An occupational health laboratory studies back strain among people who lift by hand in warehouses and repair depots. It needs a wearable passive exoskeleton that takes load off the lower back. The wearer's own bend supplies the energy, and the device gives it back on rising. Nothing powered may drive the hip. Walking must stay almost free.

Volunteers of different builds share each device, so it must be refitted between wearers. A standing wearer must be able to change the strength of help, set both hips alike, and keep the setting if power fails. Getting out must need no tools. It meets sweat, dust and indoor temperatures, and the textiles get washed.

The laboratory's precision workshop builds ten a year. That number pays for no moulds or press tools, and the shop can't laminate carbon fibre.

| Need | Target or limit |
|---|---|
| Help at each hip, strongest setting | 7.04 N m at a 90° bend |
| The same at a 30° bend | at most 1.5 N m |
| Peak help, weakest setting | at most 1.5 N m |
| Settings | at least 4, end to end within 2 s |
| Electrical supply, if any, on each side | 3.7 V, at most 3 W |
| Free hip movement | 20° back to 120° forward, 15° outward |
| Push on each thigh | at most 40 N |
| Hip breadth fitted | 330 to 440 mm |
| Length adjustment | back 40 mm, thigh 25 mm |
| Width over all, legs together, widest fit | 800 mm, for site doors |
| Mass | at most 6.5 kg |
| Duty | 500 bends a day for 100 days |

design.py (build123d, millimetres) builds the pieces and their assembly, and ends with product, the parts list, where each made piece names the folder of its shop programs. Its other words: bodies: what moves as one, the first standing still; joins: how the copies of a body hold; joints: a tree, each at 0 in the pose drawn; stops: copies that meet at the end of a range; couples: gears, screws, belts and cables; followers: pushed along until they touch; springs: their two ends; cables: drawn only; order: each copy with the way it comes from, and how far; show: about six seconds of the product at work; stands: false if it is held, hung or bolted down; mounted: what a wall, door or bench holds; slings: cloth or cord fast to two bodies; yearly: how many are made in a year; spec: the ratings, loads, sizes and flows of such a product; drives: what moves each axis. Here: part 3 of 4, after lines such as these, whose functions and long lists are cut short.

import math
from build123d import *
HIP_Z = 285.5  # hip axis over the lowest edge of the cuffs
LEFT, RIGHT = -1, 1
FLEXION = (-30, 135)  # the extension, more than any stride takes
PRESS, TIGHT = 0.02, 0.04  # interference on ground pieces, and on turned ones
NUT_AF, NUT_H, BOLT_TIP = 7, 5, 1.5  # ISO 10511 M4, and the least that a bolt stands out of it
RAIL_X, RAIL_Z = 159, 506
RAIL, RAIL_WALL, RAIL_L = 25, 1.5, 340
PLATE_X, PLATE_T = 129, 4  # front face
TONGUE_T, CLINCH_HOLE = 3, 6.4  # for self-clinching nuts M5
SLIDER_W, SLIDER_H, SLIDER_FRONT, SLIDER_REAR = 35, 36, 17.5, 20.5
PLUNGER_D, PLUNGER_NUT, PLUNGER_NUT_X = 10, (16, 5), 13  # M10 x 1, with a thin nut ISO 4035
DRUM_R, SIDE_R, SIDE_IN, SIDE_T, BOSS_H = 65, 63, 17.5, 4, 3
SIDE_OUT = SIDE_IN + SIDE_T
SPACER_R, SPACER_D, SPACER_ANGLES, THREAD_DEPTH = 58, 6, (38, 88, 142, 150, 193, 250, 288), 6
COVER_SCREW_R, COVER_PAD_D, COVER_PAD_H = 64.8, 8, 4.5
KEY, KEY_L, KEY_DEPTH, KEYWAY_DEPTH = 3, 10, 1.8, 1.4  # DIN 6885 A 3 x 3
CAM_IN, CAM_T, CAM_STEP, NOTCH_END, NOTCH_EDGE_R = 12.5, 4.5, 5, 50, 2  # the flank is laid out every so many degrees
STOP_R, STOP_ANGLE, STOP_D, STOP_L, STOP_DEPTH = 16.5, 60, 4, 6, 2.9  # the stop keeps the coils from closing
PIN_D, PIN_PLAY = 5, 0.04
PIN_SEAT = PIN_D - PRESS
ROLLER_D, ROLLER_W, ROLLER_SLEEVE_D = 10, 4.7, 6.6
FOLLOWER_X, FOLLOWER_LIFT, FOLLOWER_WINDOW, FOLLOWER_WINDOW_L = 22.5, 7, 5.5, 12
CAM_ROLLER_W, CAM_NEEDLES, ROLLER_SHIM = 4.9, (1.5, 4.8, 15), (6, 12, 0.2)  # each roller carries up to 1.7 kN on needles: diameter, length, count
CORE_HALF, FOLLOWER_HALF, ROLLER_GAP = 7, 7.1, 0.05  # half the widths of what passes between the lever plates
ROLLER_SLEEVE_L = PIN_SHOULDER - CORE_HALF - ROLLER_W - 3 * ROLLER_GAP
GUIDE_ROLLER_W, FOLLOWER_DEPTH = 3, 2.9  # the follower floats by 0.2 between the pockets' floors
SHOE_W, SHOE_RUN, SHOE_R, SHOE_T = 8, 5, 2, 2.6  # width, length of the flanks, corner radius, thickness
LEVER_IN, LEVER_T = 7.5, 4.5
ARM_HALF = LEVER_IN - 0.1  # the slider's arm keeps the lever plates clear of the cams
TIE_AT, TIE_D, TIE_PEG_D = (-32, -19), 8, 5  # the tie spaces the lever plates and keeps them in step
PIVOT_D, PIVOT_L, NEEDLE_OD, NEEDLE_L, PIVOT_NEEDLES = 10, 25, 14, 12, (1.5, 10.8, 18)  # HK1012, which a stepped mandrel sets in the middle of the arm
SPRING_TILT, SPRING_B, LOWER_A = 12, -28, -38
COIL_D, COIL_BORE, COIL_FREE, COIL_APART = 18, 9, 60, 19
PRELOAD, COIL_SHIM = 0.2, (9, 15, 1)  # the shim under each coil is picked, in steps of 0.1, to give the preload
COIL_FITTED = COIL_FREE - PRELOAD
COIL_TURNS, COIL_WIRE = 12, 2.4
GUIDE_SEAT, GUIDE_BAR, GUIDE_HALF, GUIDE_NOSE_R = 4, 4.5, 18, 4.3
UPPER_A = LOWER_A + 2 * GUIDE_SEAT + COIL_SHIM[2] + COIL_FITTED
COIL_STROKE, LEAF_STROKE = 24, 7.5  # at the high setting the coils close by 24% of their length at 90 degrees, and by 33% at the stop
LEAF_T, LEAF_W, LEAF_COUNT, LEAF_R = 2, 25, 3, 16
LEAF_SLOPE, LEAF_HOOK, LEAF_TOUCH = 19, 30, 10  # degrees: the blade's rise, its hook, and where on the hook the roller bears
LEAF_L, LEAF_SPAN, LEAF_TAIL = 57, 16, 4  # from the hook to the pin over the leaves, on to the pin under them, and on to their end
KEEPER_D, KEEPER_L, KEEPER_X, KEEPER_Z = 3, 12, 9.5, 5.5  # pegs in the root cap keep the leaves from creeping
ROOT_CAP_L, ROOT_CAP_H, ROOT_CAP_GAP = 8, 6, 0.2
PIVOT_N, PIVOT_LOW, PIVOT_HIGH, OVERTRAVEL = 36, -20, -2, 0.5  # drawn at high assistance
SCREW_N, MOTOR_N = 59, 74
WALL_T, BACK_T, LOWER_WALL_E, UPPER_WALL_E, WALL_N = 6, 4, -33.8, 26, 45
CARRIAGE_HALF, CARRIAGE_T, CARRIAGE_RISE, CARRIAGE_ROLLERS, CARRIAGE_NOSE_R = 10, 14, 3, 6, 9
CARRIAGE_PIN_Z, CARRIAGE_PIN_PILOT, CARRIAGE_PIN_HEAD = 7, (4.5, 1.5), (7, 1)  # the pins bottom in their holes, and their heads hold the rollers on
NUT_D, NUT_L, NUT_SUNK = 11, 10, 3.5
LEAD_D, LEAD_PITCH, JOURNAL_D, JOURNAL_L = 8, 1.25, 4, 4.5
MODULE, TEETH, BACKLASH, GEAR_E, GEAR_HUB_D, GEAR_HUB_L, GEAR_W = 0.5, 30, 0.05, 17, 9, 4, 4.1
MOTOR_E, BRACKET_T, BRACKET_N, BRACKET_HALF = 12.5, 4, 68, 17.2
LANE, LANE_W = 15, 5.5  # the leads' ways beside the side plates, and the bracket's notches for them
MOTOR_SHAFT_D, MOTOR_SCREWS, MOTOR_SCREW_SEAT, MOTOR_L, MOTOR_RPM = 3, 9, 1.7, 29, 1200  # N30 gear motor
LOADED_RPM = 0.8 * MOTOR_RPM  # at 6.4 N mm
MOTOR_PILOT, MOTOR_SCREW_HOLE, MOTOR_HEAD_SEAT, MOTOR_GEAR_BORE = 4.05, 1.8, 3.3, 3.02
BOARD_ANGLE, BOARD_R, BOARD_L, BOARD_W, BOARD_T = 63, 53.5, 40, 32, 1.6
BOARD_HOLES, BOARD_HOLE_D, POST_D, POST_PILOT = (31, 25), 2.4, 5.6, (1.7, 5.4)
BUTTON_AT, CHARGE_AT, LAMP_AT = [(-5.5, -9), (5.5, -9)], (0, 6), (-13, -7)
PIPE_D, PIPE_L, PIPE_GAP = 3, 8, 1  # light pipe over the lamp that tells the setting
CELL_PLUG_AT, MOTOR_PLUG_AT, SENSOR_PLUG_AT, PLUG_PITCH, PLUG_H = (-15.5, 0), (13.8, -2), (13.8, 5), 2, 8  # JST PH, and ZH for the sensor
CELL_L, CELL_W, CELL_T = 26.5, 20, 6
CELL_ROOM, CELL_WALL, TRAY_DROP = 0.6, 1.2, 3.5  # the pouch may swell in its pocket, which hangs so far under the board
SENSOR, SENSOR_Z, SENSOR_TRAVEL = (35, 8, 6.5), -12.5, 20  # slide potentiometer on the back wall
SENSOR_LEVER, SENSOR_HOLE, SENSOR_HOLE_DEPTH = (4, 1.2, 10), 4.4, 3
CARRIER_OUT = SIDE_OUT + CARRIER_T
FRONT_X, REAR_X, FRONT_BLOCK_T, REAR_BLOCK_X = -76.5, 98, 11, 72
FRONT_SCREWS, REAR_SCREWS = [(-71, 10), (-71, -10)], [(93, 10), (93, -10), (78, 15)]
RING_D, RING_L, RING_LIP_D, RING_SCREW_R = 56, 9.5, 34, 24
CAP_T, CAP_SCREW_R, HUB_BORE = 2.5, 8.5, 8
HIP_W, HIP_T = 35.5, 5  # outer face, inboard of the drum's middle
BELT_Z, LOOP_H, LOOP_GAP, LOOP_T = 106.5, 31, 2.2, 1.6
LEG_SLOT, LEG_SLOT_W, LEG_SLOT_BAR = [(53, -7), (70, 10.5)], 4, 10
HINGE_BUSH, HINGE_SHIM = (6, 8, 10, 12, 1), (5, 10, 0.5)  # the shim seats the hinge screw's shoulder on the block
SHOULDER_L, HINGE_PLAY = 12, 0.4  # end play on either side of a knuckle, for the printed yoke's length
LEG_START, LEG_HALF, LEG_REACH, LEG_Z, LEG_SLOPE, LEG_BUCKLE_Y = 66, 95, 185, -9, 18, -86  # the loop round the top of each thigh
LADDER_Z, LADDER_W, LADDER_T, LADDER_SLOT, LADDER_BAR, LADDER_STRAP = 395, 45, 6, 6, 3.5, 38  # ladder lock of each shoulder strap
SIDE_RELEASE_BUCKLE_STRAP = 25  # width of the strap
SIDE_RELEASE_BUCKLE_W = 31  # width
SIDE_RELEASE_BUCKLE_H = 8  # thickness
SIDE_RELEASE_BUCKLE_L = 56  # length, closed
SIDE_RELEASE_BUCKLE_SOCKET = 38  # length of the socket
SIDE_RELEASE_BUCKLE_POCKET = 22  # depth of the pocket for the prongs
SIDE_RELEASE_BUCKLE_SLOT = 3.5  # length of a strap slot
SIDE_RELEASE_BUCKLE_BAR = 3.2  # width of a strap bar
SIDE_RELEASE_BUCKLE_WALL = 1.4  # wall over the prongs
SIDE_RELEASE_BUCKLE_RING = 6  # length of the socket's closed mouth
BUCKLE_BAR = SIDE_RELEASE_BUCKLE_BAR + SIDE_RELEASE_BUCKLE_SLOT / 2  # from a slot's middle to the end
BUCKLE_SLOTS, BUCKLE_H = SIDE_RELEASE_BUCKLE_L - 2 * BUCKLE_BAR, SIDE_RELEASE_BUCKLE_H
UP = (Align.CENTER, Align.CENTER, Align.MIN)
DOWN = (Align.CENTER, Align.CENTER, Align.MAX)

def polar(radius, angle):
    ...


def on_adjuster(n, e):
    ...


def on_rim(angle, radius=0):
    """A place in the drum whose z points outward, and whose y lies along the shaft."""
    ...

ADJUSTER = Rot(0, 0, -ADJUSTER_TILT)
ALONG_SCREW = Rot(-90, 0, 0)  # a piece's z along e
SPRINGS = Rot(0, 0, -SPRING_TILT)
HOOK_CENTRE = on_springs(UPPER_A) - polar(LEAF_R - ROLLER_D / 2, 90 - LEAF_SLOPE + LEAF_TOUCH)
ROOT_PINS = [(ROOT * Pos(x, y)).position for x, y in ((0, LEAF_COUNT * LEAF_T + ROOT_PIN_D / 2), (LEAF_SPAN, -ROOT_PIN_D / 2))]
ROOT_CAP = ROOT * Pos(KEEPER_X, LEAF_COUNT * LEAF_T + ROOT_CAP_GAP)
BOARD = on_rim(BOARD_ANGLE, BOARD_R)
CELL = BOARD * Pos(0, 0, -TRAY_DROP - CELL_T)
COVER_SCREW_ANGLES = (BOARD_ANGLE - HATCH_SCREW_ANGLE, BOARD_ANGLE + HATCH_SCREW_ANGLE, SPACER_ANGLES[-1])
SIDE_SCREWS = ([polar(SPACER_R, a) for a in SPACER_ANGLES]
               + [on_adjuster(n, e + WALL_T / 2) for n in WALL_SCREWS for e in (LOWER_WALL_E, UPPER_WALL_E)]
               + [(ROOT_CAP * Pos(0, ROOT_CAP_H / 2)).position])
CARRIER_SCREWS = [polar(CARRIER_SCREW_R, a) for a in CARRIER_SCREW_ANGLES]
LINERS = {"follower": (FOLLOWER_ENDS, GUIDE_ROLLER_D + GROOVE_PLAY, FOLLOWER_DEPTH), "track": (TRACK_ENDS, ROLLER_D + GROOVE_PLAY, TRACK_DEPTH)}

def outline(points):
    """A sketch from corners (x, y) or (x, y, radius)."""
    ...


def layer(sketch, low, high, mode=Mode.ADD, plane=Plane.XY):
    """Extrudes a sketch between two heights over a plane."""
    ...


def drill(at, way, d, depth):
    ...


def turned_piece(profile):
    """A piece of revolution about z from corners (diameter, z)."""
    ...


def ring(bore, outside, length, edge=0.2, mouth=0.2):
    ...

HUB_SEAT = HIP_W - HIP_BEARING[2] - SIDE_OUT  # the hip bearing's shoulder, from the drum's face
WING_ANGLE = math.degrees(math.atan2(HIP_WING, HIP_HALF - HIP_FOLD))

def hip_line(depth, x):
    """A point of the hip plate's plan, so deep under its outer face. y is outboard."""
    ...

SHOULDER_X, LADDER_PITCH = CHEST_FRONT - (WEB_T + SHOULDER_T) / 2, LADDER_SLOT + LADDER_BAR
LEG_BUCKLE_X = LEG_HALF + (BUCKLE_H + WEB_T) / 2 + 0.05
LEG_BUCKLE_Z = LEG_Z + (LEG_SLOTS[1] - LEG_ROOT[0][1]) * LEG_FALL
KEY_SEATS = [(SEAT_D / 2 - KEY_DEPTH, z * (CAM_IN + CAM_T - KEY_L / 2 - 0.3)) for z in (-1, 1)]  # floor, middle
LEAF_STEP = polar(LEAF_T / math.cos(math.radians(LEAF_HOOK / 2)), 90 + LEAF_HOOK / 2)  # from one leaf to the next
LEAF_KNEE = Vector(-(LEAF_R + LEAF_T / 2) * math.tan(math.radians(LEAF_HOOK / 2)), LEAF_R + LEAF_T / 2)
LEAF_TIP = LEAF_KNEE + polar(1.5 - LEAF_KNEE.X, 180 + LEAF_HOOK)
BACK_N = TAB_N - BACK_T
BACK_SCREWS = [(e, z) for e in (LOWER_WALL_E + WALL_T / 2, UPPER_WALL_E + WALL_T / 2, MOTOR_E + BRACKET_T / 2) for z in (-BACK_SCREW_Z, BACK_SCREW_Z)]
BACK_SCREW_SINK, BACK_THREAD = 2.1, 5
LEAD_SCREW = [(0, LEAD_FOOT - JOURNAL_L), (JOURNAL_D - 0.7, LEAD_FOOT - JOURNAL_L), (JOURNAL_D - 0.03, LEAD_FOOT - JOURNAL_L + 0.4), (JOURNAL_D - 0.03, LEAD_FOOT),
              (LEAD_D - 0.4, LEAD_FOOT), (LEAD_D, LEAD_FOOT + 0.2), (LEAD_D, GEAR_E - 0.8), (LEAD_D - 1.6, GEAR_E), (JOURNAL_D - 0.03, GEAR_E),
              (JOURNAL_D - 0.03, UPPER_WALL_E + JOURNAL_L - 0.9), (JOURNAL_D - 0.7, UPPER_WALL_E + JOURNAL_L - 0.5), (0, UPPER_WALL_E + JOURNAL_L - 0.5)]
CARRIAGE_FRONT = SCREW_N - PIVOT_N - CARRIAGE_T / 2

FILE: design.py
def make_pivot_slider():
    """The origin is the lever's pivot."""
    screw, low, high = SCREW_N - PIVOT_N, CARRIAGE_RISE - CARRIAGE_HALF, CARRIAGE_RISE + CARRIAGE_HALF
    rear, nose = CARRIAGE_FRONT + CARRIAGE_T, CARRIAGE_NOSE_R
    side_view = [(rear, low, 1), (rear, high, 1), (CARRIAGE_FRONT - 2, high, 10), (-nose - 0.5, nose - 1, nose), (-nose - 0.5, -nose - 3, nose), (nose - 1, low, 8)]
    with BuildPart() as slider:
        layer(outline(side_view), 0.1 - SIDE_IN, SIDE_IN - 0.1)
        with Locations(*[(CARRIAGE_FRONT, 0, z * (ARM_HALF + SIDE_IN / 2)) for z in (-1, 1)]):
            Box(PIVOT_N, PIVOT_N, SIDE_IN, align=(Align.MAX, Align.CENTER, Align.CENTER), mode=Mode.SUBTRACT)
        Hole((NEEDLE_OD - PRESS) / 2)
        for e in (CARRIAGE_RISE - CARRIAGE_ROLLERS, CARRIAGE_RISE + CARRIAGE_ROLLERS):
            for z in (-1, 1):
                drill((screw, e, z * CARRIAGE_PIN_Z), (0, 0, z), PIN_D - 0.2, SIDE_IN)
                drill((screw, e, z * (CARRIAGE_PIN_Z + 1)), (0, 0, z), PIN_SEAT, SIDE_IN)
        drill((screw, low, 0), (0, 1, 0), LEAD_D + 0.6, 2 * CARRIAGE_HALF)
        drill((screw, low, 0), (0, 1, 0), NUT_D, NUT_SUNK + NUT_L)
        drill((rear, CARRIAGE_RISE, SENSOR_Z), (-1, 0, 0), SENSOR_HOLE, SENSOR_HOLE_DEPTH)
    return slider.part


PILOT_END, PIN_NECK = CARRIAGE_PIN_Z + CARRIAGE_PIN_PILOT[1], SIDE_IN + ROLLER_W + 0.1
SLIDER_PIN = [(0, CARRIAGE_PIN_Z), (CARRIAGE_PIN_PILOT[0], CARRIAGE_PIN_Z), (CARRIAGE_PIN_PILOT[0], PILOT_END - 0.4), (PIN_D, PILOT_END), (PIN_D, PIN_NECK),
              (CARRIAGE_PIN_HEAD[0], PIN_NECK), (CARRIAGE_PIN_HEAD[0], PIN_NECK + CARRIAGE_PIN_HEAD[1]), (0, PIN_NECK + CARRIAGE_PIN_HEAD[1])]


def make_slider_pin():
    return turned_piece(SLIDER_PIN)


def make_slider_nut():
    return ring(LEAD_D, NUT_D + TIGHT, NUT_L, 0.4, 0)


def make_lead_screw():
    return turned_piece(LEAD_SCREW)


def spur_gear(bore):
    pitch_r, pressure = MODULE * TEETH / 2, math.radians(20)
    base, root, tip = pitch_r * math.cos(pressure), pitch_r - 1.25 * MODULE, pitch_r + MODULE

    def half(radius):
        angle = math.acos(min(base / radius, 1))
        return math.degrees((math.pi * MODULE / 2 - BACKLASH) / (2 * pitch_r) + math.tan(pressure) - pressure - math.tan(angle) + angle)

    with BuildPart() as gear:
        Cylinder(GEAR_HUB_D / 2, GEAR_HUB_L, align=UP)
        with BuildSketch(Plane.XY.offset(GEAR_HUB_L)):
            with BuildLine():
                for tooth in (k * 360 / TEETH for k in range(TEETH)):
                    for flank in (-1, 1):
                        Line(polar(root, tooth + flank * half(base)), polar(base, tooth + flank * half(base)))
                        ThreePointArc([polar(r, tooth + flank * half(r)) for r in (base, pitch_r, tip)])
                    Line(polar(tip, tooth - half(tip)), polar(tip, tooth + half(tip)))
                    Line(polar(root, tooth + half(base)), polar(root, tooth + 360 / TEETH - half(base)))
            make_face()
        extrude(amount=GEAR_W, dir=(0, 0, 1))
        Hole(bore / 2)
        drill((0, 0, GEAR_HUB_L / 2), (0, 1, 0), 2, GEAR_HUB_D)  # M2 for the set screw
    return gear.part


def make_screw_gear():
    return spur_gear(JOURNAL_D)


def make_motor_gear():
    return spur_gear(MOTOR_GEAR_BORE)


def make_control_board():
    with BuildPart() as board:
        with BuildSketch():
            Rectangle(BOARD_L, BOARD_W)
            with GridLocations(*BOARD_HOLES, 2, 2):
                Circle(BOARD_HOLE_D / 2, mode=Mode.SUBTRACT)
        extrude(amount=BOARD_T)
    return board.part


# ======================================================================= Bought parts
# Head diameter, head height and key by standard and thread
HEADS = {("ISO4762", 1.6): (3, 1.6, 1.5), ("ISO4762", 2): (3.8, 2, 1.5), ("ISO4762", 3): (5.5, 3, 2.5), ("ISO4762", 4): (7, 4, 3),
         ("ISO7380", 3): (5.7, 1.65, 2), ("ISO7380", 4): (7.6, 2.2, 2.5), ("ISO7380", 5): (9.5, 2.75, 3), ("ISO10642", 3): (6.72, 1.86, 2),
         ("ISO4026", 2): (2, 0, 0.9), ("ISO4026", 4): (4, 0, 2), ("TAPPING", 2.2): (4.2, 1.8, 1.3)}


def hex_socket(key, top, depth):
    with BuildSketch(mode=Mode.PRIVATE) as socket:
        RegularPolygon(key / 2, 6, major_radius=False)
    layer(socket.sketch, top - depth, top, Mode.SUBTRACT)


def screw(standard, d, length):
    head, high, key = HEADS[standard, d]
    top = 0 if standard in ("ISO10642", "ISO4026") else high
    with BuildPart() as piece:
        Cylinder(d / 2, length, align=DOWN)
        chamfer(piece.edges().sort_by(Axis.Z)[0], 0.11 * d)
        if standard == "ISO10642":
            Cone(d / 2, head / 2, high, align=DOWN)
        elif standard == "ISO7380":
            with BuildSketch(Plane.XZ):
                with BuildLine():
                    dome = ThreePointArc((head / 2, 0.15 * high), (0.38 * head, 0.65 * high), (0.22 * head, high))
                    Polyline(dome @ 1, (0, high), (0, 0), (head / 2, 0), dome @ 0)
                make_face()
            revolve(axis=Axis.Z)
        elif top:
            Cylinder(head / 2, high, align=UP)
            chamfer(piece.edges().sort_by(Axis.Z)[-1], 0.1 * high)
        hex_socket(key, top, 0.35 * d)
    return piece.part


def make_lock_nut():
    with BuildPart() as nut:
        with BuildSketch():
            RegularPolygon(NUT_AF / 2, 6, major_radius=False)
        extrude(amount=3.2)
        Cylinder(3.3, NUT_H, align=UP)
        fillet(nut.edges().sort_by(Axis.Z)[-1], 0.6)
        Hole(4 / 2)
    return nut.part


def make_plunger_nut():
    with BuildPart() as nut:
        with BuildSketch():
            RegularPolygon(PLUNGER_NUT[0] / 2, 6, major_radius=False)
        extrude(amount=PLUNGER_NUT[1])
        Hole(PLUNGER_D / 2)
    return nut.part


def make_clinch_nut():
    return turned_piece([(5, -0.9), (CLINCH_HOLE, -0.9), (CLINCH_HOLE, 0), (8.7, 0), (8.7, 2), (5, 2)])


def plain_ring(bore, outside, length, align=UP):
    with BuildPart() as piece:
        Cylinder(outside / 2, length, align=align)
        Hole(bore / 2)
    return piece.part


def inner_ring(bearing):
    return plain_ring(bearing[0], bearing[3], bearing[2])


def outer_ring(bearing):
    return ring(bearing[3] + 0.1, bearing[1], bearing[2], 0.3, 0)


def dowel(d, length):
    with BuildPart() as pin:
        Cylinder(d / 2, length, align=UP)
        chamfer(pin.edges().filter_by(GeomType.CIRCLE), 0.3)
    return pin.part

def make_die_spring():
    """Flat wire with closed and ground ends. Each half turn is drawn as a plane ramp"""
    pitch, mean = COIL_FITTED / COIL_TURNS, (COIL_D + COIL_BORE) / 4
    gap, rise = (pitch - COIL_WIRE) / 2, pitch / 4 * COIL_D / mean
    with BuildPart() as spring:
        add(plain_ring(COIL_BORE, COIL_D, COIL_FITTED))
        for half in (-1, 1):
            with BuildSketch(Plane.XZ):
                with Locations(*[(0, (k + 0.5 - half / 4) * pitch) for k in range(COIL_TURNS)]):
                    add(outline([(x * COIL_D, x * half * rise + z * gap) for x, z in ((-1, -1), (1, -1), (1, 1), (-1, 1))]))
                with Locations((0, COIL_FITTED / 2)):
                    Rectangle(2 * COIL_D, COIL_FITTED - 1.5 * COIL_WIRE, mode=Mode.INTERSECT)
            extrude(amount=COIL_D, dir=(0, half, 0), mode=Mode.SUBTRACT)
    return spring.part


def make_key():
    with BuildPart() as key:
        with BuildSketch():
            SlotOverall(KEY_L, KEY)
        extrude(amount=KEY)
    return key.part


def flanged_bush(bore, outside, length, flange, thick):
    return turned_piece([(bore, thick - length), (outside - 0.6, thick - length), (outside, thick - length + 0.5), (outside, 0), (flange, 0), (flange, thick), (bore, thick)])


def make_shoulder_screw():
    with BuildPart() as piece:  # ISO 7379, 6 x 12, M5
        add(turned_piece([(0, -9.5), (4, -9.5), (5, -9), (5, -2.4), (3.86, -2.4), (3.86, 0), (5.97, 0), (5.97, SHOULDER_L), (10, SHOULDER_L),
                          (10, SHOULDER_L + 4.1), (9.2, SHOULDER_L + 4.5), (0, SHOULDER_L + 4.5)]))
        hex_socket(3, SHOULDER_L + 4.5, 2.4)
    return piece.part


def make_needle_cup():
    with BuildPart() as cup:
        Cylinder(NEEDLE_OD / 2, NEEDLE_L)
        fillet(cup.edges().filter_by(GeomType.CIRCLE), 0.4)
        Cylinder(NEEDLE_OD / 2 - 0.5, NEEDLE_L - 1, mode=Mode.SUBTRACT)
        Hole(PIVOT_D / 2 + 0.3)
    return cup.part


def needle_set(shaft, d, length, count):
    """Needles round a shaft. A thin ring ties them into one solid"""
    middle = (shaft + d) / 2
    with BuildPart() as needles:
        Cylinder(middle + 0.25 * d, length)
        Hole(middle - 0.2 * d)
        with PolarLocations(middle, count):
            Cylinder(d / 2 - 0.01, length)
    return needles.part


def make_gear_motor():
    wide, thick, gears = 12, 10, 9  # N30
    with BuildPart() as motor:
        Box(wide, thick, 1.5, align=DOWN)
        with Locations((0, 0, 1 - gears)):
            Box(wide, thick, 1, align=DOWN)
        with Locations((wide / 2 - 1.1, 1.1 - thick / 2, -0.5), (1.1 - wide / 2, thick / 2 - 1.1, -0.5)):
            Cylinder(1, gears - 1, align=DOWN)
        with Locations((-1.8, -1.8, 0.8 - gears)):
            Cylinder(2.9, 3.2, align=UP)
        Cylinder(2, 0.8, align=UP)
        Cylinder(MOTOR_SHAFT_D / 2 + 0.03, 4, mode=Mode.SUBTRACT)
        with GridLocations(MOTOR_SCREWS, 0, 2, 1):
            Cylinder(0.8, 4, mode=Mode.SUBTRACT)
        with BuildSketch(Plane.XY.offset(-gears)):
            Circle(wide / 2)
            Rectangle(wide + 1, thick, mode=Mode.INTERSECT)
        extrude(amount=gears - MOTOR_L)
        with Locations((0, 0, -MOTOR_L)):
            Cylinder(2.5, 1.5, align=DOWN)
    return motor.part


def make_gear_motor_shaft():
    with BuildPart() as shaft:
        with Locations((0, 0, -4.5)):
            Cylinder(MOTOR_SHAFT_D / 2, 14.5, align=UP)
            Cylinder(3.6, 2.8, align=UP)
        with Locations((0, 1, 1)):
            Box(MOTOR_SHAFT_D, MOTOR_SHAFT_D, 10, align=(Align.CENTER, Align.MIN, Align.MIN), mode=Mode.SUBTRACT)
    return shaft.part


def make_position_sensor():
    with BuildPart() as sensor:
        Box(*SENSOR, align=UP)
        with Locations((0, 0, SENSOR[2])):
            Box(SENSOR_TRAVEL + SENSOR_LEVER[0], SENSOR_LEVER[1] + 0.1, SENSOR[2], mode=Mode.SUBTRACT)
    return sensor.part


def make_position_sensor_lever():
    with BuildPart() as lever:
        with Locations((0, 0, SENSOR[2] / 2)):
            Box(*SENSOR_LEVER[:2], SENSOR[2] / 2 + SENSOR_LEVER[2], align=UP)
    return lever.part


def make_cell():
    with BuildPart() as cell:
        Box(CELL_W, CELL_L, CELL_T, align=UP)
        fillet(cell.edges().filter_by(Axis.Y), 1.5)
    return cell.part


PLUNGER_THREAD, PLUNGER_HEX, PLUNGER_TRAVEL = SLIDER_REAR - RAIL / 2 - 0.5, 4, 5


def make_plunger_body():
    with BuildPart() as body:
        Cylinder(PLUNGER_D / 2, PLUNGER_THREAD, align=DOWN)
        chamfer(body.edges().sort_by(Axis.Z)[0], 0.6)
        with BuildSketch():
            RegularPolygon(6, 6, major_radius=False)
        extrude(amount=PLUNGER_HEX)
        Hole(2.53)
    return body.part


def make_plunger_knob():
    tip, low = -PLUNGER_THREAD - PLUNGER_TRAVEL, PLUNGER_HEX + 0.05
    with BuildPart() as knob:
        with BuildSketch(Plane.XZ):
            add(outline([(0, tip), (2.1, tip), (2.5, tip + 0.4), (2.5, low), (5.5, low), (5.5, 16, 8), (10, 21.5, 1), (10, 25, 1), (8, 25, 1), (6, 23.5, 3), (0, 23.5)]))
        revolve(axis=Axis.Z)
    return knob.part


def make_ladder_lock():
    with BuildPart() as lock:
        with BuildSketch():
            RectangleRounded(LADDER_W, 3 * LADDER_PITCH + LADDER_BAR, LADDER_BAR)
            with GridLocations(0, LADDER_PITCH, 1, 3):
                Rectangle(LADDER_STRAP, LADDER_SLOT, mode=Mode.SUBTRACT)
        extrude(amount=LADDER_T / 2, both=True)
    return lock.part


def make_side_release_buckle_socket():
    deep = SIDE_RELEASE_BUCKLE_POCKET
    with BuildPart() as socket:
        with BuildSketch():
            with Locations((-SIDE_RELEASE_BUCKLE_SOCKET / 2, 0)):
                RectangleRounded(SIDE_RELEASE_BUCKLE_SOCKET, SIDE_RELEASE_BUCKLE_W, 0.1 * SIDE_RELEASE_BUCKLE_W)
            for side in (-1, 1):  # bays where fingers reach the prongs
                with Locations((-SIDE_RELEASE_BUCKLE_RING - 0.45 * (deep - SIDE_RELEASE_BUCKLE_RING), side * SIDE_RELEASE_BUCKLE_W * 0.62)):
                    Ellipse(0.42 * (deep - SIDE_RELEASE_BUCKLE_RING), 0.27 * SIDE_RELEASE_BUCKLE_W, mode=Mode.SUBTRACT)
        extrude(amount=SIDE_RELEASE_BUCKLE_H)
        with BuildSketch(Plane.XZ):  # side view: thinner towards the strap
            Polygon((0, 0), (0, SIDE_RELEASE_BUCKLE_H), (-deep * 0.7, SIDE_RELEASE_BUCKLE_H), (-SIDE_RELEASE_BUCKLE_SOCKET, 0.72 * SIDE_RELEASE_BUCKLE_H), (-SIDE_RELEASE_BUCKLE_SOCKET, 0.28 * SIDE_RELEASE_BUCKLE_H), (-deep * 0.7, 0), align=None)
        extrude(amount=SIDE_RELEASE_BUCKLE_W, both=True, mode=Mode.INTERSECT)
        fillet(socket.faces().sort_by(Axis.Z)[-1].edges() + socket.faces().sort_by(Axis.Z)[0].edges(), 0.06 * SIDE_RELEASE_BUCKLE_H)
        with Locations((-deep / 2, 0, SIDE_RELEASE_BUCKLE_H / 2)):
            Box(deep, 0.84 * SIDE_RELEASE_BUCKLE_W, SIDE_RELEASE_BUCKLE_H - 2 * SIDE_RELEASE_BUCKLE_WALL, mode=Mode.SUBTRACT)
        with Locations((-SIDE_RELEASE_BUCKLE_RING - 0.43 * (deep - SIDE_RELEASE_BUCKLE_RING), 0, SIDE_RELEASE_BUCKLE_H / 2)):  # the windows at the sides
            Box(0.86 * (deep - SIDE_RELEASE_BUCKLE_RING), SIDE_RELEASE_BUCKLE_W + 1, SIDE_RELEASE_BUCKLE_H - 2 * SIDE_RELEASE_BUCKLE_WALL, mode=Mode.SUBTRACT)
        with Locations(*[(BUCKLE_BAR - SIDE_RELEASE_BUCKLE_SOCKET + k * (SIDE_RELEASE_BUCKLE_BAR + SIDE_RELEASE_BUCKLE_SLOT), 0) for k in (0, 1)]):
            Box(SIDE_RELEASE_BUCKLE_SLOT, SIDE_RELEASE_BUCKLE_STRAP + 1, 3 * SIDE_RELEASE_BUCKLE_H, mode=Mode.SUBTRACT)
    return socket.part


def make_side_release_buckle_plug():
    tip, base = SIDE_RELEASE_BUCKLE_POCKET - 1, SIDE_RELEASE_BUCKLE_L - SIDE_RELEASE_BUCKLE_SOCKET
    arm, thick = 0.42 * SIDE_RELEASE_BUCKLE_W - 0.2, 0.09 * SIDE_RELEASE_BUCKLE_W
    with BuildPart() as plug:
        with BuildSketch(Plane.XY.offset(SIDE_RELEASE_BUCKLE_WALL + 0.2)):
            for side in (-1, 1):  # prongs, each with a shoulder behind the socket's mouth
                with BuildLine():
                    Polyline((1, side * (arm - thick)), (1, side * arm), (-SIDE_RELEASE_BUCKLE_RING - 0.2, side * arm), (-SIDE_RELEASE_BUCKLE_RING - 0.2, side * SIDE_RELEASE_BUCKLE_W / 2))
                    Spline((-SIDE_RELEASE_BUCKLE_RING - 0.2, side * SIDE_RELEASE_BUCKLE_W / 2), (-0.5 * (SIDE_RELEASE_BUCKLE_RING + tip), side * 0.47 * SIDE_RELEASE_BUCKLE_W), (-tip, side * 0.24 * SIDE_RELEASE_BUCKLE_W))
                    Polyline((-tip, side * 0.24 * SIDE_RELEASE_BUCKLE_W), (-tip, side * 0.17 * SIDE_RELEASE_BUCKLE_W), (-0.5 * (SIDE_RELEASE_BUCKLE_RING + tip), side * (arm - thick)), (1, side * (arm - thick)))
                make_face()
            with Locations((1 - tip * 0.42, 0)):
                Rectangle(tip * 0.84, 0.12 * SIDE_RELEASE_BUCKLE_W)  # the guide between them
        extrude(amount=SIDE_RELEASE_BUCKLE_H - 2 * SIDE_RELEASE_BUCKLE_WALL - 0.4)
        with BuildSketch(Plane.XZ):  # side view of the half that stays outside
            Polygon((0.1, 0), (0.1, SIDE_RELEASE_BUCKLE_H), (0.2 * base, SIDE_RELEASE_BUCKLE_H), (base, 0.7 * SIDE_RELEASE_BUCKLE_H), (base, 0.3 * SIDE_RELEASE_BUCKLE_H), (0.2 * base, 0), align=None)
        extrude(amount=SIDE_RELEASE_BUCKLE_W / 2, both=True)
        fillet(plug.edges().group_by(Axis.X)[-1].filter_by(Axis.Z), 0.1 * SIDE_RELEASE_BUCKLE_W)
        with Locations(*[(base - SIDE_RELEASE_BUCKLE_BAR - SIDE_RELEASE_BUCKLE_SLOT / 2 - k * (SIDE_RELEASE_BUCKLE_BAR + SIDE_RELEASE_BUCKLE_SLOT), 0) for k in (0, 1)]):
            Box(SIDE_RELEASE_BUCKLE_SLOT, SIDE_RELEASE_BUCKLE_STRAP + 1, 3 * SIDE_RELEASE_BUCKLE_H, mode=Mode.SUBTRACT)
    return plug.part


# ======================================================================= Layout
PLACES = {}  # every copy's place, by its name
BODIES = {"back frame": []}
JOINS, JOINTS, STOPS, COUPLES, FOLLOWERS, SPRING_ENDS, CABLES, DRIVES = ([] for _ in range(8))
TRUNK = Pos(0, 0, HIP_Z)
OVER = Rot(180, 0, 0)
ON_RAIL = TRUNK * Pos(RAIL_X, 0, RAIL_Z)
ON_PLATE = TRUNK * Pos(PLATE_X, 0, RAIL_Z) * Plane.YZ.location
FACES = (OVER, Location())  # a drum's right and left face
REARWARD, UPWARD = Vector(1, 0, 0), Vector(0, 0, 1)


def copies_of(piece):
    return [name for name in PLACES if name.rpartition("-")[0] == piece]


def put(piece, body, place):
    name = f"{piece}-{len(copies_of(piece)) + 1}"
    PLACES[name] = place
    BODIES.setdefault(body, []).append(name)
    return name


def put_all(piece, body, places):
    return [put(piece, body, place) for place in places]


def facing(at, way):
    return Plane(at, z_dir=way).location


def point(place, *at):
    return [round(v, 3) for v in (place * Pos(*at) if at else place).position]


def way_of(place, way=(0, 0, 1)):
    return (place * Pos(way)).position - place.position


def listed(vector):
    return [round(v, 5) for v in vector]


def join(copies, to, how):
    JOINS.extend([name, to, how] for name in ([copies] if isinstance(copies, str) else copies))


def joint(name, kind, on, moves, place, axis=(0, 0, 1), **more):
    JOINTS.append({"name": name, "type": kind, "on": on, "moves": moves, "at": point(place), "axis": listed(way_of(place, axis)), **more})


def first(*copies):
    return [{"put": list(copies)}]


def bring(copies, way, travel):
    return [{"put": [copies] if isinstance(copies, str) else list(copies), "from": listed(way), "travel": travel}]


def drive(copies, travel=20):
    """Steps that put screws, nuts and inserts in along their own axes."""
    by_way = {}
    for name in [copies] if isinstance(copies, str) else copies:
        by_way.setdefault(tuple(listed(way_of(PLACES[name]))), []).append(name)
    return [{"put": names, "from": list(way), "travel": travel} for way, names in by_way.items()]


def threaded(*copies):
    return [{"put": [name], "in_place": "threaded"} for name in copies]


def built_aside(name, steps, way, travel):
    return [{"group": name, "steps": steps}, *bring("@" + name, way, travel)]


def bolt_length(grip):
    return 5 * math.ceil((grip + NUT_H + BOLT_TIP) / 5)


def cross_bolt(body, frame, at, way, grip):
    place, half, length = frame * facing(at, way), grip / 2, bolt_length(grip)
    return drive(put("Lock nut", body, place * OVER * Pos(0, 0, half)), 12) + drive(put(f"Bolt M4x{length}", body, place * Pos(0, 0, half)), length + 5)


def buckle(body, middle):
    place = middle * Pos(SIDE_RELEASE_BUCKLE_SOCKET - SIDE_RELEASE_BUCKLE_L / 2, 0, -BUCKLE_H / 2)
    return put("Buckle socket", body, place), put("Buckle plug", body, place)


def lay_adjuster(s, drum):
    """The lever on its slider, and the screw, gears and motor that shift it."""
    housing, carriage, lever, spindle, rotor = (f"{s} {body}" for body in ("drum", "pivot slider", "lever", "lead screw", "motor shaft"))
    frame = drum * ADJUSTER
    pivot, on_lever = frame * Pos(PIVOT_N, PIVOT_HIGH), drum * Pos(on_adjuster(PIVOT_N, PIVOT_HIGH))
    out, along, axial = way_of(frame, (1, 0, 0)), way_of(frame, (0, 1, 0)), way_of(frame)

    def on_screw(n, e):
        return frame * Pos(n, e) * ALONG_SCREW

    slider = put("Pivot slider", carriage, pivot)
    cup, needles = put("Needle bearing cup", carriage, pivot), put("Needle bearing needles", lever, pivot)
    nut = put("Slider nut", carriage, on_screw(SCREW_N, PIVOT_HIGH + CARRIAGE_RISE - CARRIAGE_HALF + NUT_SUNK))
    axles = [frame * Pos(SCREW_N, PIVOT_HIGH + CARRIAGE_RISE + e) * face for face in FACES for e in (-CARRIAGE_ROLLERS, CARRIAGE_ROLLERS)]
    pins = put_all("Slider pin", carriage, axles)
    rollers = put_all("Track roller", carriage, [axle * Pos(0, 0, SIDE_IN) for axle in axles])  # they turn on their pins
    pivot_pin = put("Pivot pin", lever, pivot * Pos(0, 0, -PIVOT_L / 2))
    levers = put_all("Lever", lever, [on_lever * Pos(0, 0, z) for z in (-LEVER_IN - LEVER_T, LEVER_IN)])
    tie = put("Lever tie", lever, on_lever * Pos(TIE_AT))
    walls = put_all("Adjuster end wall", housing, [on_screw(0, LOWER_WALL_E), on_screw(0, UPPER_WALL_E)])
    bushes = put_all("Screw bush", housing, [on_screw(SCREW_N, LOWER_WALL_E + WALL_T), on_screw(SCREW_N, UPPER_WALL_E) * OVER])
    on_back = frame * Pos(BACK_N, 0) * Plane.YZ.location
    back = put("Adjuster back wall", housing, on_back)
    back_screws = put_all("Screw M2x6", housing, [on_back * Pos(e, z, BACK_T - BACK_SCREW_SINK) for e, z in BACK_SCREWS])
    sensor = [put(piece, body, on_back * Pos(setting + CARRIAGE_RISE, SENSOR_Z) * OVER)
              for piece, body, setting in (("Position sensor", housing, (PIVOT_LOW + PIVOT_HIGH) / 2), ("Position sensor lever", carriage, PIVOT_HIGH))]
    bracket = put("Motor bracket", housing, on_screw(0, MOTOR_E))
    on_motor = on_screw(MOTOR_N, MOTOR_E) * Rot(0, 0, 90)
    motor, motor_shaft = put("Gear motor", housing, on_motor), put("Gear motor shaft", rotor, on_motor)
    motor_screws = put_all("Screw M1.6x3", housing, [on_motor * Pos(x * MOTOR_SCREWS / 2, 0, MOTOR_SCREW_SEAT) for x in (-1, 1)])
    lead_screw = put("Lead screw", spindle, on_screw(SCREW_N, 0))
    gears = [put("Screw gear", spindle, on_screw(SCREW_N, GEAR_E)), put("Motor gear", rotor, on_motor * Pos(0, 0, GEAR_E - MOTOR_E))]
    set_screws = [put("Set screw M2x3", body, PLACES[gear] * facing((0, tip + 3, GEAR_HUB_L / 2), (0, 1, 0)))
                  for gear, body, tip in zip(gears, (spindle, rotor), (JOURNAL_D / 2 - 0.015, MOTOR_SHAFT_D / 2 - 0.5))]
    join([cup, nut, *pins], slider, "press")
    join(levers, pivot_pin, "glue")  # retaining compound, which spares the hardened eyes the hoop stress of a press fit
    join(levers, tie, "press")
    join(sensor[0], back, "glue")
    for bush, wall in zip(bushes, walls):
        join(bush, wall, "press")  # plain bushes come oversize, and are drawn as fitted
    joint(f"{s} pivot", "slide", housing, carriage, on_screw(SCREW_N, PIVOT_HIGH), range=[PIVOT_LOW - PIVOT_HIGH, 0])
    joint(f"{s} screw", "hinge", housing, spindle, on_screw(SCREW_N, 0))
    joint(f"{s} motor", "hinge", housing, rotor, on_motor)
    joint(f"{s} lever", "hinge", carriage, lever, pivot, (0, 0, -1), range=[-1, 30])  # no stop of its own: it lies between two followers
    COUPLES.append({"follows": f"{s} screw", "drive": f"{s} pivot", "ratio": -360 / LEAD_PITCH, "between": [lead_screw, nut]})
    COUPLES.append({"follows": f"{s} motor", "drive": f"{s} screw", "ratio": -1, "between": gears[::-1]})
    # The screw and its collar take 1.1 N mm for each newton; the motor gives 6.4 N mm steadily, and 11.8 at the 0.67 A to which its driver holds it.
    # While the follower is in the cam's notch, preload, rollers, sensor and the slider's weight ask 4.7 N.
    DRIVES.append({"joint": f"{s} pivot", "by": [motor, motor_shaft], "rated": 5.8, "peak": 10.7, "speed": round(LOADED_RPM / 60 * LEAD_PITCH, 1), "brake": False})
    steps = [*first(slider), *bring(nut, -along, 15), *bring([cup, needles], axial, 25), *drive(rollers, 10), *drive(pins, 25),
             *built_aside(f"{s} lever unit", first(levers[0]) + drive([pivot_pin, tie], 10), -axial, 35), *bring(levers[1], axial, 20),
             *bring(lead_screw, -along, 60), *bring(gears[0], along, 20), *drive(set_screws[0], 10),
             *built_aside(f"{s} lower wall", first(walls[0]) + drive(bushes[0], 8), -along, 15),
             *built_aside(f"{s} upper wall", first(walls[1]) + drive(bushes[1], 8), along, 15),
             *built_aside(f"{s} motor unit", [*first(bracket), *bring([motor, motor_shaft], -along, 15), *drive(motor_screws, 8), *bring(gears[1], along, 12),
                                             *drive(set_screws[1], 10), *built_aside(f"{s} back wall", first(back) + drive(sensor, 10), out, 25),
                                             *drive(back_screws[4:], 10)], out, 30),
             *drive(back_screws[:4], 10)]
    return steps, levers, on_motor, PLACES[sensor[0]]


def lay_springs(s, drum):
    """The two guides with their followers, and the coils between them."""
    frame = drum * SPRINGS
    along, ends = way_of(frame, (0, 1, 0)), []
    for end, place in (("lower", frame * Pos(SPRING_B, LOWER_A)), ("upper", frame * Pos(SPRING_B, UPPER_A) * Rot(0, 0, 180))):
        body = f"{s} {end} guide"
        guide, pin = put("Spring guide", body, place), put("Follower pin", body, place)
        bush = put("Stem bush", body, place * Pos(COIL_APART / 2, GUIDE_SEAT) * ALONG_SCREW)
        stem = put("Guide stem", body, PLACES[bush] * Pos(0, 0, -GUIDE_BAR))
        tube_sleeve = put("Guide sleeve", body, place * Pos(-COIL_APART / 2, GUIDE_SEAT) * ALONG_SCREW)
        stack = roller_stack(body, place, CORE_HALF, (("Track roller", ROLLER_W), ("Roller sleeve", ROLLER_SLEEVE_L), ("Guide shoe", SHOE_T)))
        join(stack[-1], pin, "press")
        join([pin, bush, tube_sleeve], guide, "press")
        join(stem, bush, "press")
        steps = first(guide) + drive([bush, tube_sleeve], 10) + drive(stem, 15) + drive(pin, 35) + [step for pair in stack for step in drive(pair, 15)]
        ends.append((body, steps, stack[0], bush, tube_sleeve))
    (lower, lower_steps, lever_rollers, bush, _), (upper, upper_steps, _, _, tube_sleeve) = ends
    shims = put_all("Coil shim", lower, [frame * Pos(SPRING_B + b * COIL_APART / 2, LOWER_A + GUIDE_SEAT) * ALONG_SCREW for b in (-1, 1)])
    coils = put_all("Die spring", f"{s} drum", [PLACES[shim] * Pos(0, 0, COIL_SHIM[2]) for shim in shims])
    SPRING_ENDS.extend({"copy": coil, "from": [lower, point(PLACES[coil])], "to": [upper, point(PLACES[coil], 0, 0, COIL_FITTED)]} for coil in coils)
    joint(f"{s} spring follower", "slide", f"{s} drum", lower, frame * Pos(SPRING_B, LOWER_A), (0, 1, 0), range=[0, COIL_STROKE + LEAF_STROKE])
    joint(f"{s} leaf follower", "slide", f"{s} drum", upper, frame * Pos(SPRING_B, UPPER_A), (0, 1, 0), range=[0, LEAF_STROKE])
    steps = lower_steps + drive(shims, 40) + drive(coils, 40) + built_aside(f"{s} upper guide unit", upper_steps, along, 40)
    return steps, lever_rollers, [tube_sleeve, bush]


def roller_stack(body, place, z, pieces):
    """What a follower's pin carries on either side, from the inside out. The last piece sits against the pin's shoulder, and holds the others."""
    stack = []
    for piece, width in pieces:
        stack.append(put_all(piece, body, [place * face * Pos(0, 0, z + ROLLER_GAP) for face in FACES]))
        z += ROLLER_GAP + width
    return stack


def lay_leads(housing, drum, on_motor, on_sensor):
    """The leads keep clear of leaves, cam and slider. Those of motor and sensor have a loop that lets the hatch come out far enough to unplug them."""
    board, adjuster, under = drum * BOARD, drum * ADJUSTER, -PLUG_H - 2.5
    for k, colour in ((1, "yellow"), (0, "black"), (-1, "red")):
        x, y, z = CELL_PLUG_AT[0], PLUG_PITCH * k, 1.2 * k - TRAY_DROP - CELL_T / 2
        way = [(x, y, 0), (x, y, -PLUG_H), (x + 1.2 * k, y + 3, under), (x + 1.2 * k, LANE - 4, z - 2), (x + 4, LANE + 0.5, z), (3 * k - 4, LANE + 0.5, z), (3 * k, CELL_L / 2, z)]
        CABLES.append({"d": 1, "finish": f"{colour} pvc", "through": [[housing, point(board, *p)] for p in way]})
    poles = [(MOTOR_PLUG_AT[0], MOTOR_PLUG_AT[1] + k * PLUG_PITCH / 2) for k in (-1, 1)]
    ends = ((1, poles[0], LANE, "red", 1, point(on_motor, -4, 0, -MOTOR_L)), (0, poles[1], LANE - 1.2, "white", 1, point(on_motor, 4, 0, -MOTOR_L)),
            (0, SENSOR_PLUG_AT, -LANE, "grey", 1.6, point(on_sensor, SENSOR[0] / 2, LANE + SENSOR_Z, SENSOR[2] - 1)))
    for k, (x, y), z, colour, d, end in ends:  # each is tacked to a side plate with silicone from its loop to the bracket's notch
        past_motor = [(MOTOR_N, 10, z), (MOTOR_N, -10, z), (MOTOR_N, 1.5 * k - 21, z - 4), (MOTOR_N, 1.5 * k - 21.5, 7 * k - 2)] if z > 0 else []
        lane = math.copysign(abs(z) + 0.8, z)
        loop = [(x, y, 0), (x, y, -PLUG_H), (x + 1.2 * k, y - lane / 5, under), (x, -lane, under - 1), (0, -lane, under - 4), (-6, -lane, under - 8), (0, -lane, under - 12)]
        way = [*(point(board, *p) for p in loop), point(drum, 39, 14, lane),
               *(point(adjuster, n, e, z) for n, e in ((43, 23), (60, 22), (70, 21.5), (MOTOR_N, 17))), *(point(adjuster, *p) for p in past_motor), end]
        CABLES.append({"d": d, "finish": f"{colour} pvc", "through": [[housing, p] for p in way]})


def lay_drum(s, drum, outboard):
    """A torque module. Both are alike, but for the end at which the shaft comes out."""
    housing, rod, follower, axial = f"{s} drum", f"{s} rod", f"{s} cam follower", way_of(drum)
    plates = [put("Right side plate", housing, drum * Pos(0, 0, -SIDE_IN)), put("Left side plate", housing, drum * Pos(0, 0, SIDE_IN))]
    liners = [[put(f"{name.capitalize()} liner", housing, drum * Plane((ends[0] + ends[1]) / 2, x_dir=ends[1] - ends[0]).location * face * Pos(0, 0, SIDE_IN))
               for name, (ends, _, _) in LINERS.items()] for face in FACES]
    inner = put_all("Shaft bearing inner ring", rod, [drum * face * Pos(0, 0, SIDE_IN) for face in FACES])
    outer = put_all("Shaft bearing outer ring", housing, [drum * face * Pos(0, 0, SIDE_IN) for face in FACES])
    spacers = put_all("Rim spacer", housing, [drum * Rot(0, 0, a) * Pos(SPACER_R, 0) for a in SPACER_ANGLES])
    screws = [put_all("Countersunk screw M3x8", housing, [drum * Pos(p) * face * Pos(0, 0, SIDE_OUT - 0.04) for p in SIDE_SCREWS]) for face in FACES]
    shaft = put("Output shaft", rod, outboard)
    keys = put_all("Key", rod, [outboard * Plane((floor, 0, z), x_dir=(0, 0, 1), z_dir=(1, 0, 0)).location for floor, z in KEY_SEATS])
    cams = put_all("Cam", rod, [drum * Pos(0, 0, z) for z in (-CAM_IN - CAM_T, CAM_IN)])
    stop_pins = put_all("Stop pin", rod, [drum * Pos(polar(STOP_R, STOP_ANGLE)) * face * Pos(0, 0, CAM_IN + 1) for face in FACES])
    on_follower = drum * Pos(FOLLOWER_X, 0)
    pin, spacer = put("Follower axle", follower, on_follower), put("Follower sleeve", follower, on_follower * Pos(0, 0, -FOLLOWER_HALF))
    roller = ("Cam roller", CAM_ROLLER_W)
    on_lever, shims, on_cam, wheels = roller_stack(follower, on_follower, FOLLOWER_HALF, (roller, ("Roller shim", ROLLER_SHIM[2]), roller, ("Guide roller", GUIDE_ROLLER_W)))
    needles = [put_all("Cam roller needles", follower, [PLACES[name] * Pos(0, 0, CAM_ROLLER_W / 2) for name in pair]) for pair in (on_lever, on_cam)]
    joint(f"{s} hip", "hinge", rod, housing, drum, (0, 0, -1), range=list(FLEXION), holds_by="load")  # the wearer bends it against the springs
    joint(f"{s} cam follower", "slide", housing, follower, on_follower, (1, 0, 0), range=[0, FOLLOWER_LIFT])
    adjuster_steps, levers, on_motor, on_sensor = lay_adjuster(s, drum)
    spring_steps, lever_rollers, coil_stop = lay_springs(s, drum)
    root_pins = put_all("Leaf root pin", housing, [drum * Pos(p) for p in ROOT_PINS])
    root_cap = put("Leaf root cap", housing, drum * ROOT_CAP * ALONG_SCREW)
    leaves = put_all("Leaf spring", housing, [drum * Pos(HOOK_CENTRE) * Rot(0, 0, -LEAF_SLOPE) * Pos(LEAF_STEP * k) for k in range(LEAF_COUNT)])
    pegs = put_all("Leaf peg", housing, [PLACES[root_cap] * Pos(0, y * KEEPER_Z, ROOT_CAP_H) * OVER for y in (-1, 1)])
    cover, board, cell = put("Rim cover", housing, drum), put("Control board", housing, drum * BOARD), put("Cell", housing, drum * CELL)
    board_screws = put_all("Board screw", housing, [drum * BOARD * hole * OVER * Pos(0, 0, TRAY_DROP) for hole in GridLocations(*BOARD_HOLES, 2, 2)])
    hatch, skin, bung = (put(piece, housing, drum * on_rim(BOARD_ANGLE)) for piece in ("Board hatch", "Hatch skin", "Charge port bung"))
    tray, pipe = put("Cell tray", housing, drum * BOARD), put("Light pipe", housing, drum * BOARD * Pos(*LAMP_AT, BOARD_T + PIPE_GAP))
    cover_screws = put_all("Countersunk screw M3x8", housing, [drum * on_rim(a, COVER_SCREW_R - 0.04) for a in COVER_SCREW_ANGLES])

    join([*cams, *inner, *keys], shaft, "press")  # the bearings' seats are k5, drawn at nominal size
    join(wheels, pin, "glue")  # retaining compound in a slip fit, which leaves no hoop stress in the hardened rings
    join(pegs, root_cap, "press")
    join(cell, tray, "glue")  # a strip of stretch-release tape keeps it from rattling in its pocket
    join([skin, pipe], hatch, "glue")  # the skin's flap and rim stay free
    join(bung, skin, "glue")
    for pair, plate in zip(liners, plates):
        join(pair, plate, "glue")  # retaining compound
    join(root_pins, plates[0], "glue")
    for stop, cam in zip(stop_pins, cams):
        join(stop, cam, "press")
    STOPS.extend({"joint": f"{s} hip", "at": end, "between": [stop_pins[0], plates[0]]} for end in FLEXION)
    FOLLOWERS.extend({"joint": f"{s} {name}", "between": pair, "toward": -1} for name, pair in (
        ("cam follower", [on_cam[0], cams[0]]), ("lever", [levers[0], on_lever[0]]), ("spring follower", [lever_rollers[0], levers[0]]), ("leaf follower", coil_stop)))
    # Only the first leaf touches the follower's rollers; the other two press through it
    SPRING_ENDS.extend({"copy": leaf, "from": [housing, point(PLACES[leaf], LEAF_L, LEAF_KNEE.Y)], "to": [f"{s} upper guide", point(PLACES[leaf], *LEAF_TIP)]} for leaf in leaves)
    lay_leads(housing, drum, on_motor, on_sensor)

    cam_steps = [first(cam) + drive(stop, 8) for cam, stop in zip(cams, stop_pins)]
    shaft_steps = first(shaft) + drive(keys, 8) + built_aside(f"{s} first cam", cam_steps[0], -axial, 30) + bring([inner[0], outer[0]], -axial, 25)
    follower_steps = first(pin) + bring(spacer, axial, 30) + [step for pair in (on_lever, needles[0], shims, on_cam, needles[1], wheels) for step in drive(pair, 15)]
    leaf_steps = first(root_cap) + drive(pegs, 15) + [step for leaf in reversed(leaves) for step in bring(leaf, way_of(PLACES[pegs[0]]), 12)]
    out = way_of(PLACES[hatch])
    hatch_steps = [*first(hatch), *drive(pipe, 15), *built_aside(f"{s} skin unit", first(skin) + bring(bung, -out, 15), out, 20), *bring(board, -out, 20),
                   *bring(tray, -out, 10), *drive(board_screws, 20), *bring(cell, way_of(PLACES[tray], (0, 1, 0)), 35)]
    steps = [*first(plates[0]), *bring(liners[0], axial, 10), *bring(spacers, axial, 10), *drive(screws[0][:len(spacers)], 12), *drive(root_pins, 10),
             *built_aside(f"{s} shaft unit", shaft_steps, axial, 40), *built_aside(f"{s} follower unit", follower_steps, axial, 60),
             *built_aside(f"{s} adjuster", adjuster_steps + built_aside(f"{s} spring unit", spring_steps, way_of(drum * SPRINGS, (0, 1, 0)), 30), axial, 65),
             *drive(screws[0][len(spacers):-1], 12), *built_aside(f"{s} leaf pack", leaf_steps, axial, 60), *drive(screws[0][-1], 12),
             *built_aside(f"{s} second cam", cam_steps[1], axial, 30), *bring([inner[1], outer[1]], axial, 25), *bring(cover, axial, 60),
             *built_aside(f"{s} second plate", first(plates[1]) + bring(liners[1], -axial, 10), axial, 30), *drive(screws[1], 12),
             *built_aside(f"{s} hatch unit", hatch_steps, out, 30), *drive(cover_screws, 12)]
    return steps

def lay_carriers(s, side, drum, outboard, hip):
    """What the drum carries: the hip plate on its hub, and the two hinge blocks."""
    housing, pelvis, inboard, hand = f"{s} drum", f"{s} hip plate", outboard * OVER, s.capitalize()
    out = way_of(outboard)
    outer = put(f"{hand} outer carrier", housing, drum * Pos(0, 0, -side * SIDE_OUT))
    inner = put(f"{hand} inner carrier", housing, drum * Pos(0, 0, side * SIDE_OUT))
    faces = FACES if side == LEFT else FACES[::-1]  # inboard, outboard
    screws = [put_all("Countersunk screw M3x8", housing, [drum * Pos(p) * face * Pos(0, 0, CARRIER_OUT - 0.04) for p in CARRIER_SCREWS]) for face in faces]
    ear_screws = [put_all("Button screw M3x10", housing, [drum * Pos(p) * face * Pos(0, 0, CARRIER_OUT) for p in FRONT_SCREWS + REAR_SCREWS]) for face in faces]
    block_steps = []
    for end, holes, face_x, way in (("Front", FRONT_SCREWS, FRONT_X, -1), ("Rear", REAR_SCREWS, REAR_X, 1)):
        block = put(f"{end} hinge block", housing, drum)
        inserts = put_all("Insert M3", housing, [drum * Pos(p) * face * Pos(0, 0, SIDE_OUT) for face in FACES for p in holes])
        inserts.append(put("Insert M5", housing, drum * facing((face_x - way * HINGE_SHIM[2], 0, 0), (way, 0, 0))))
        shim = put("Hinge shim", housing, PLACES[inserts[-1]])
        join(inserts, block, "press")  # knurled and set with heat
        block_steps += built_aside(f"{s} {end.lower()} block", first(block) + drive(inserts, 12) + drive(shim, 5), out, 55)
    core = put("Hub core", housing, inboard * Pos(0, 0, SIDE_OUT))
    on_bearing = inboard * Pos(0, 0, SIDE_OUT + HUB_SEAT)
    rings = [put("Hip bearing inner ring", housing, on_bearing), put("Hip bearing outer ring", pelvis, on_bearing)]
    cap = put("Hub cap", housing, inboard * Pos(0, 0, HIP_W))
    cap_screws = put_all("Button screw M3x10", housing, [inboard * hole * Pos(0, 0, HIP_W + CAP_T) for hole in PolarLocations(CAP_SCREW_R, 6)])
    hub = put("Hub ring", pelvis, inboard * Pos(0, 0, HIP_W - RING_L))
    plate = put("Hip plate", pelvis, hip * Rot(0, 0, 90 - side * 90) * Pos(0, -HIP_W, 0))
    plate_screws = put_all("Countersunk screw M3x12", pelvis, [inboard * hole * Pos(0, 0, HIP_W + HIP_T - 0.04) for hole in PolarLocations(RING_SCREW_R, 6)])
    pad = put("Hip pad", pelvis, TRUNK * Pos(0, 0, BELT_Z) * Rot(90 - side * 90, 0, 0))
    join(rings[0], core, "press")  # a k5 seat, drawn at nominal size; the cap clamps the ring
    join(rings[1], hub, "press")
    join(core, inner, "glue")  # bedded in epoxy on a flat plate, so that flange and carrier end flush
    join(pad, plate, "glue")  # it clings to self-adhesive hook tape, and comes off for washing
    joint(f"{s} hip plate", "hinge", housing, pelvis, hip * Pos(0, -side * HIP_W, 0), (0, 1, 0))  # it has no stop; belt and leg strap hold it on the pelvis
    hub_steps = [*first(inner), *bring(core, out, 20), *built_aside(f"{s} hub", first(hub) + bring(rings, -out, 12), -out, 15), *bring(cap, -out, 8), *drive(cap_screws, 14)]
    return [*built_aside(f"{s} inner carrier unit", hub_steps, -out, 12), *drive(screws[0], 12), *block_steps, *drive(ear_screws[0], 14),
            *bring(outer, out, 20), *drive(screws[1], 12), *drive(ear_screws[1], 14), *bring(plate, -out, 15), *drive(plate_screws, 16)], plate, pad


def lay_leg_strap(s, side, plate):
    """The loop opens and is pulled tight at a buckle behind the thigh. Its two straps are sewn to tabs, which go through the slanted slots of the hip plate."""
    pelvis, tabs = f"{s} hip plate", []
    straps = [put(f"{s.capitalize()} {piece}", pelvis, PLACES[plate]) for piece in ("leg buckle strap", "leg strap")]
    halves = buckle(pelvis, PLACES[plate] * Plane((side * LEG_BUCKLE_X, LEG_BUCKLE_Y, LEG_BUCKLE_Z), x_dir=(0, -1, 0), z_dir=(side, 0, 0)).location)
    for end, strap, half in zip((side, -side), straps, halves):
        low, high = (Vector(*hip_line(HIP_T / 2, end * x), z) for x, z in LEG_SLOT)
        along, inboard = (low - high) * end, polar(1, -90 - end * WING_ANGLE)
        tabs.append(put("Leg strap tab", pelvis, PLACES[plate] * Plane((low + high) / 2, x_dir=inboard.cross(along), z_dir=along).location))
        join([tabs[-1], half], strap, "sew")  # at the buckle's plug it is only threaded, so that it can be pulled tight
    join(tabs, plate, "sew")  # each is sewn to itself, as an eye through the slot
    return bring(halves, REARWARD, 20) + threaded(*tabs, *straps)
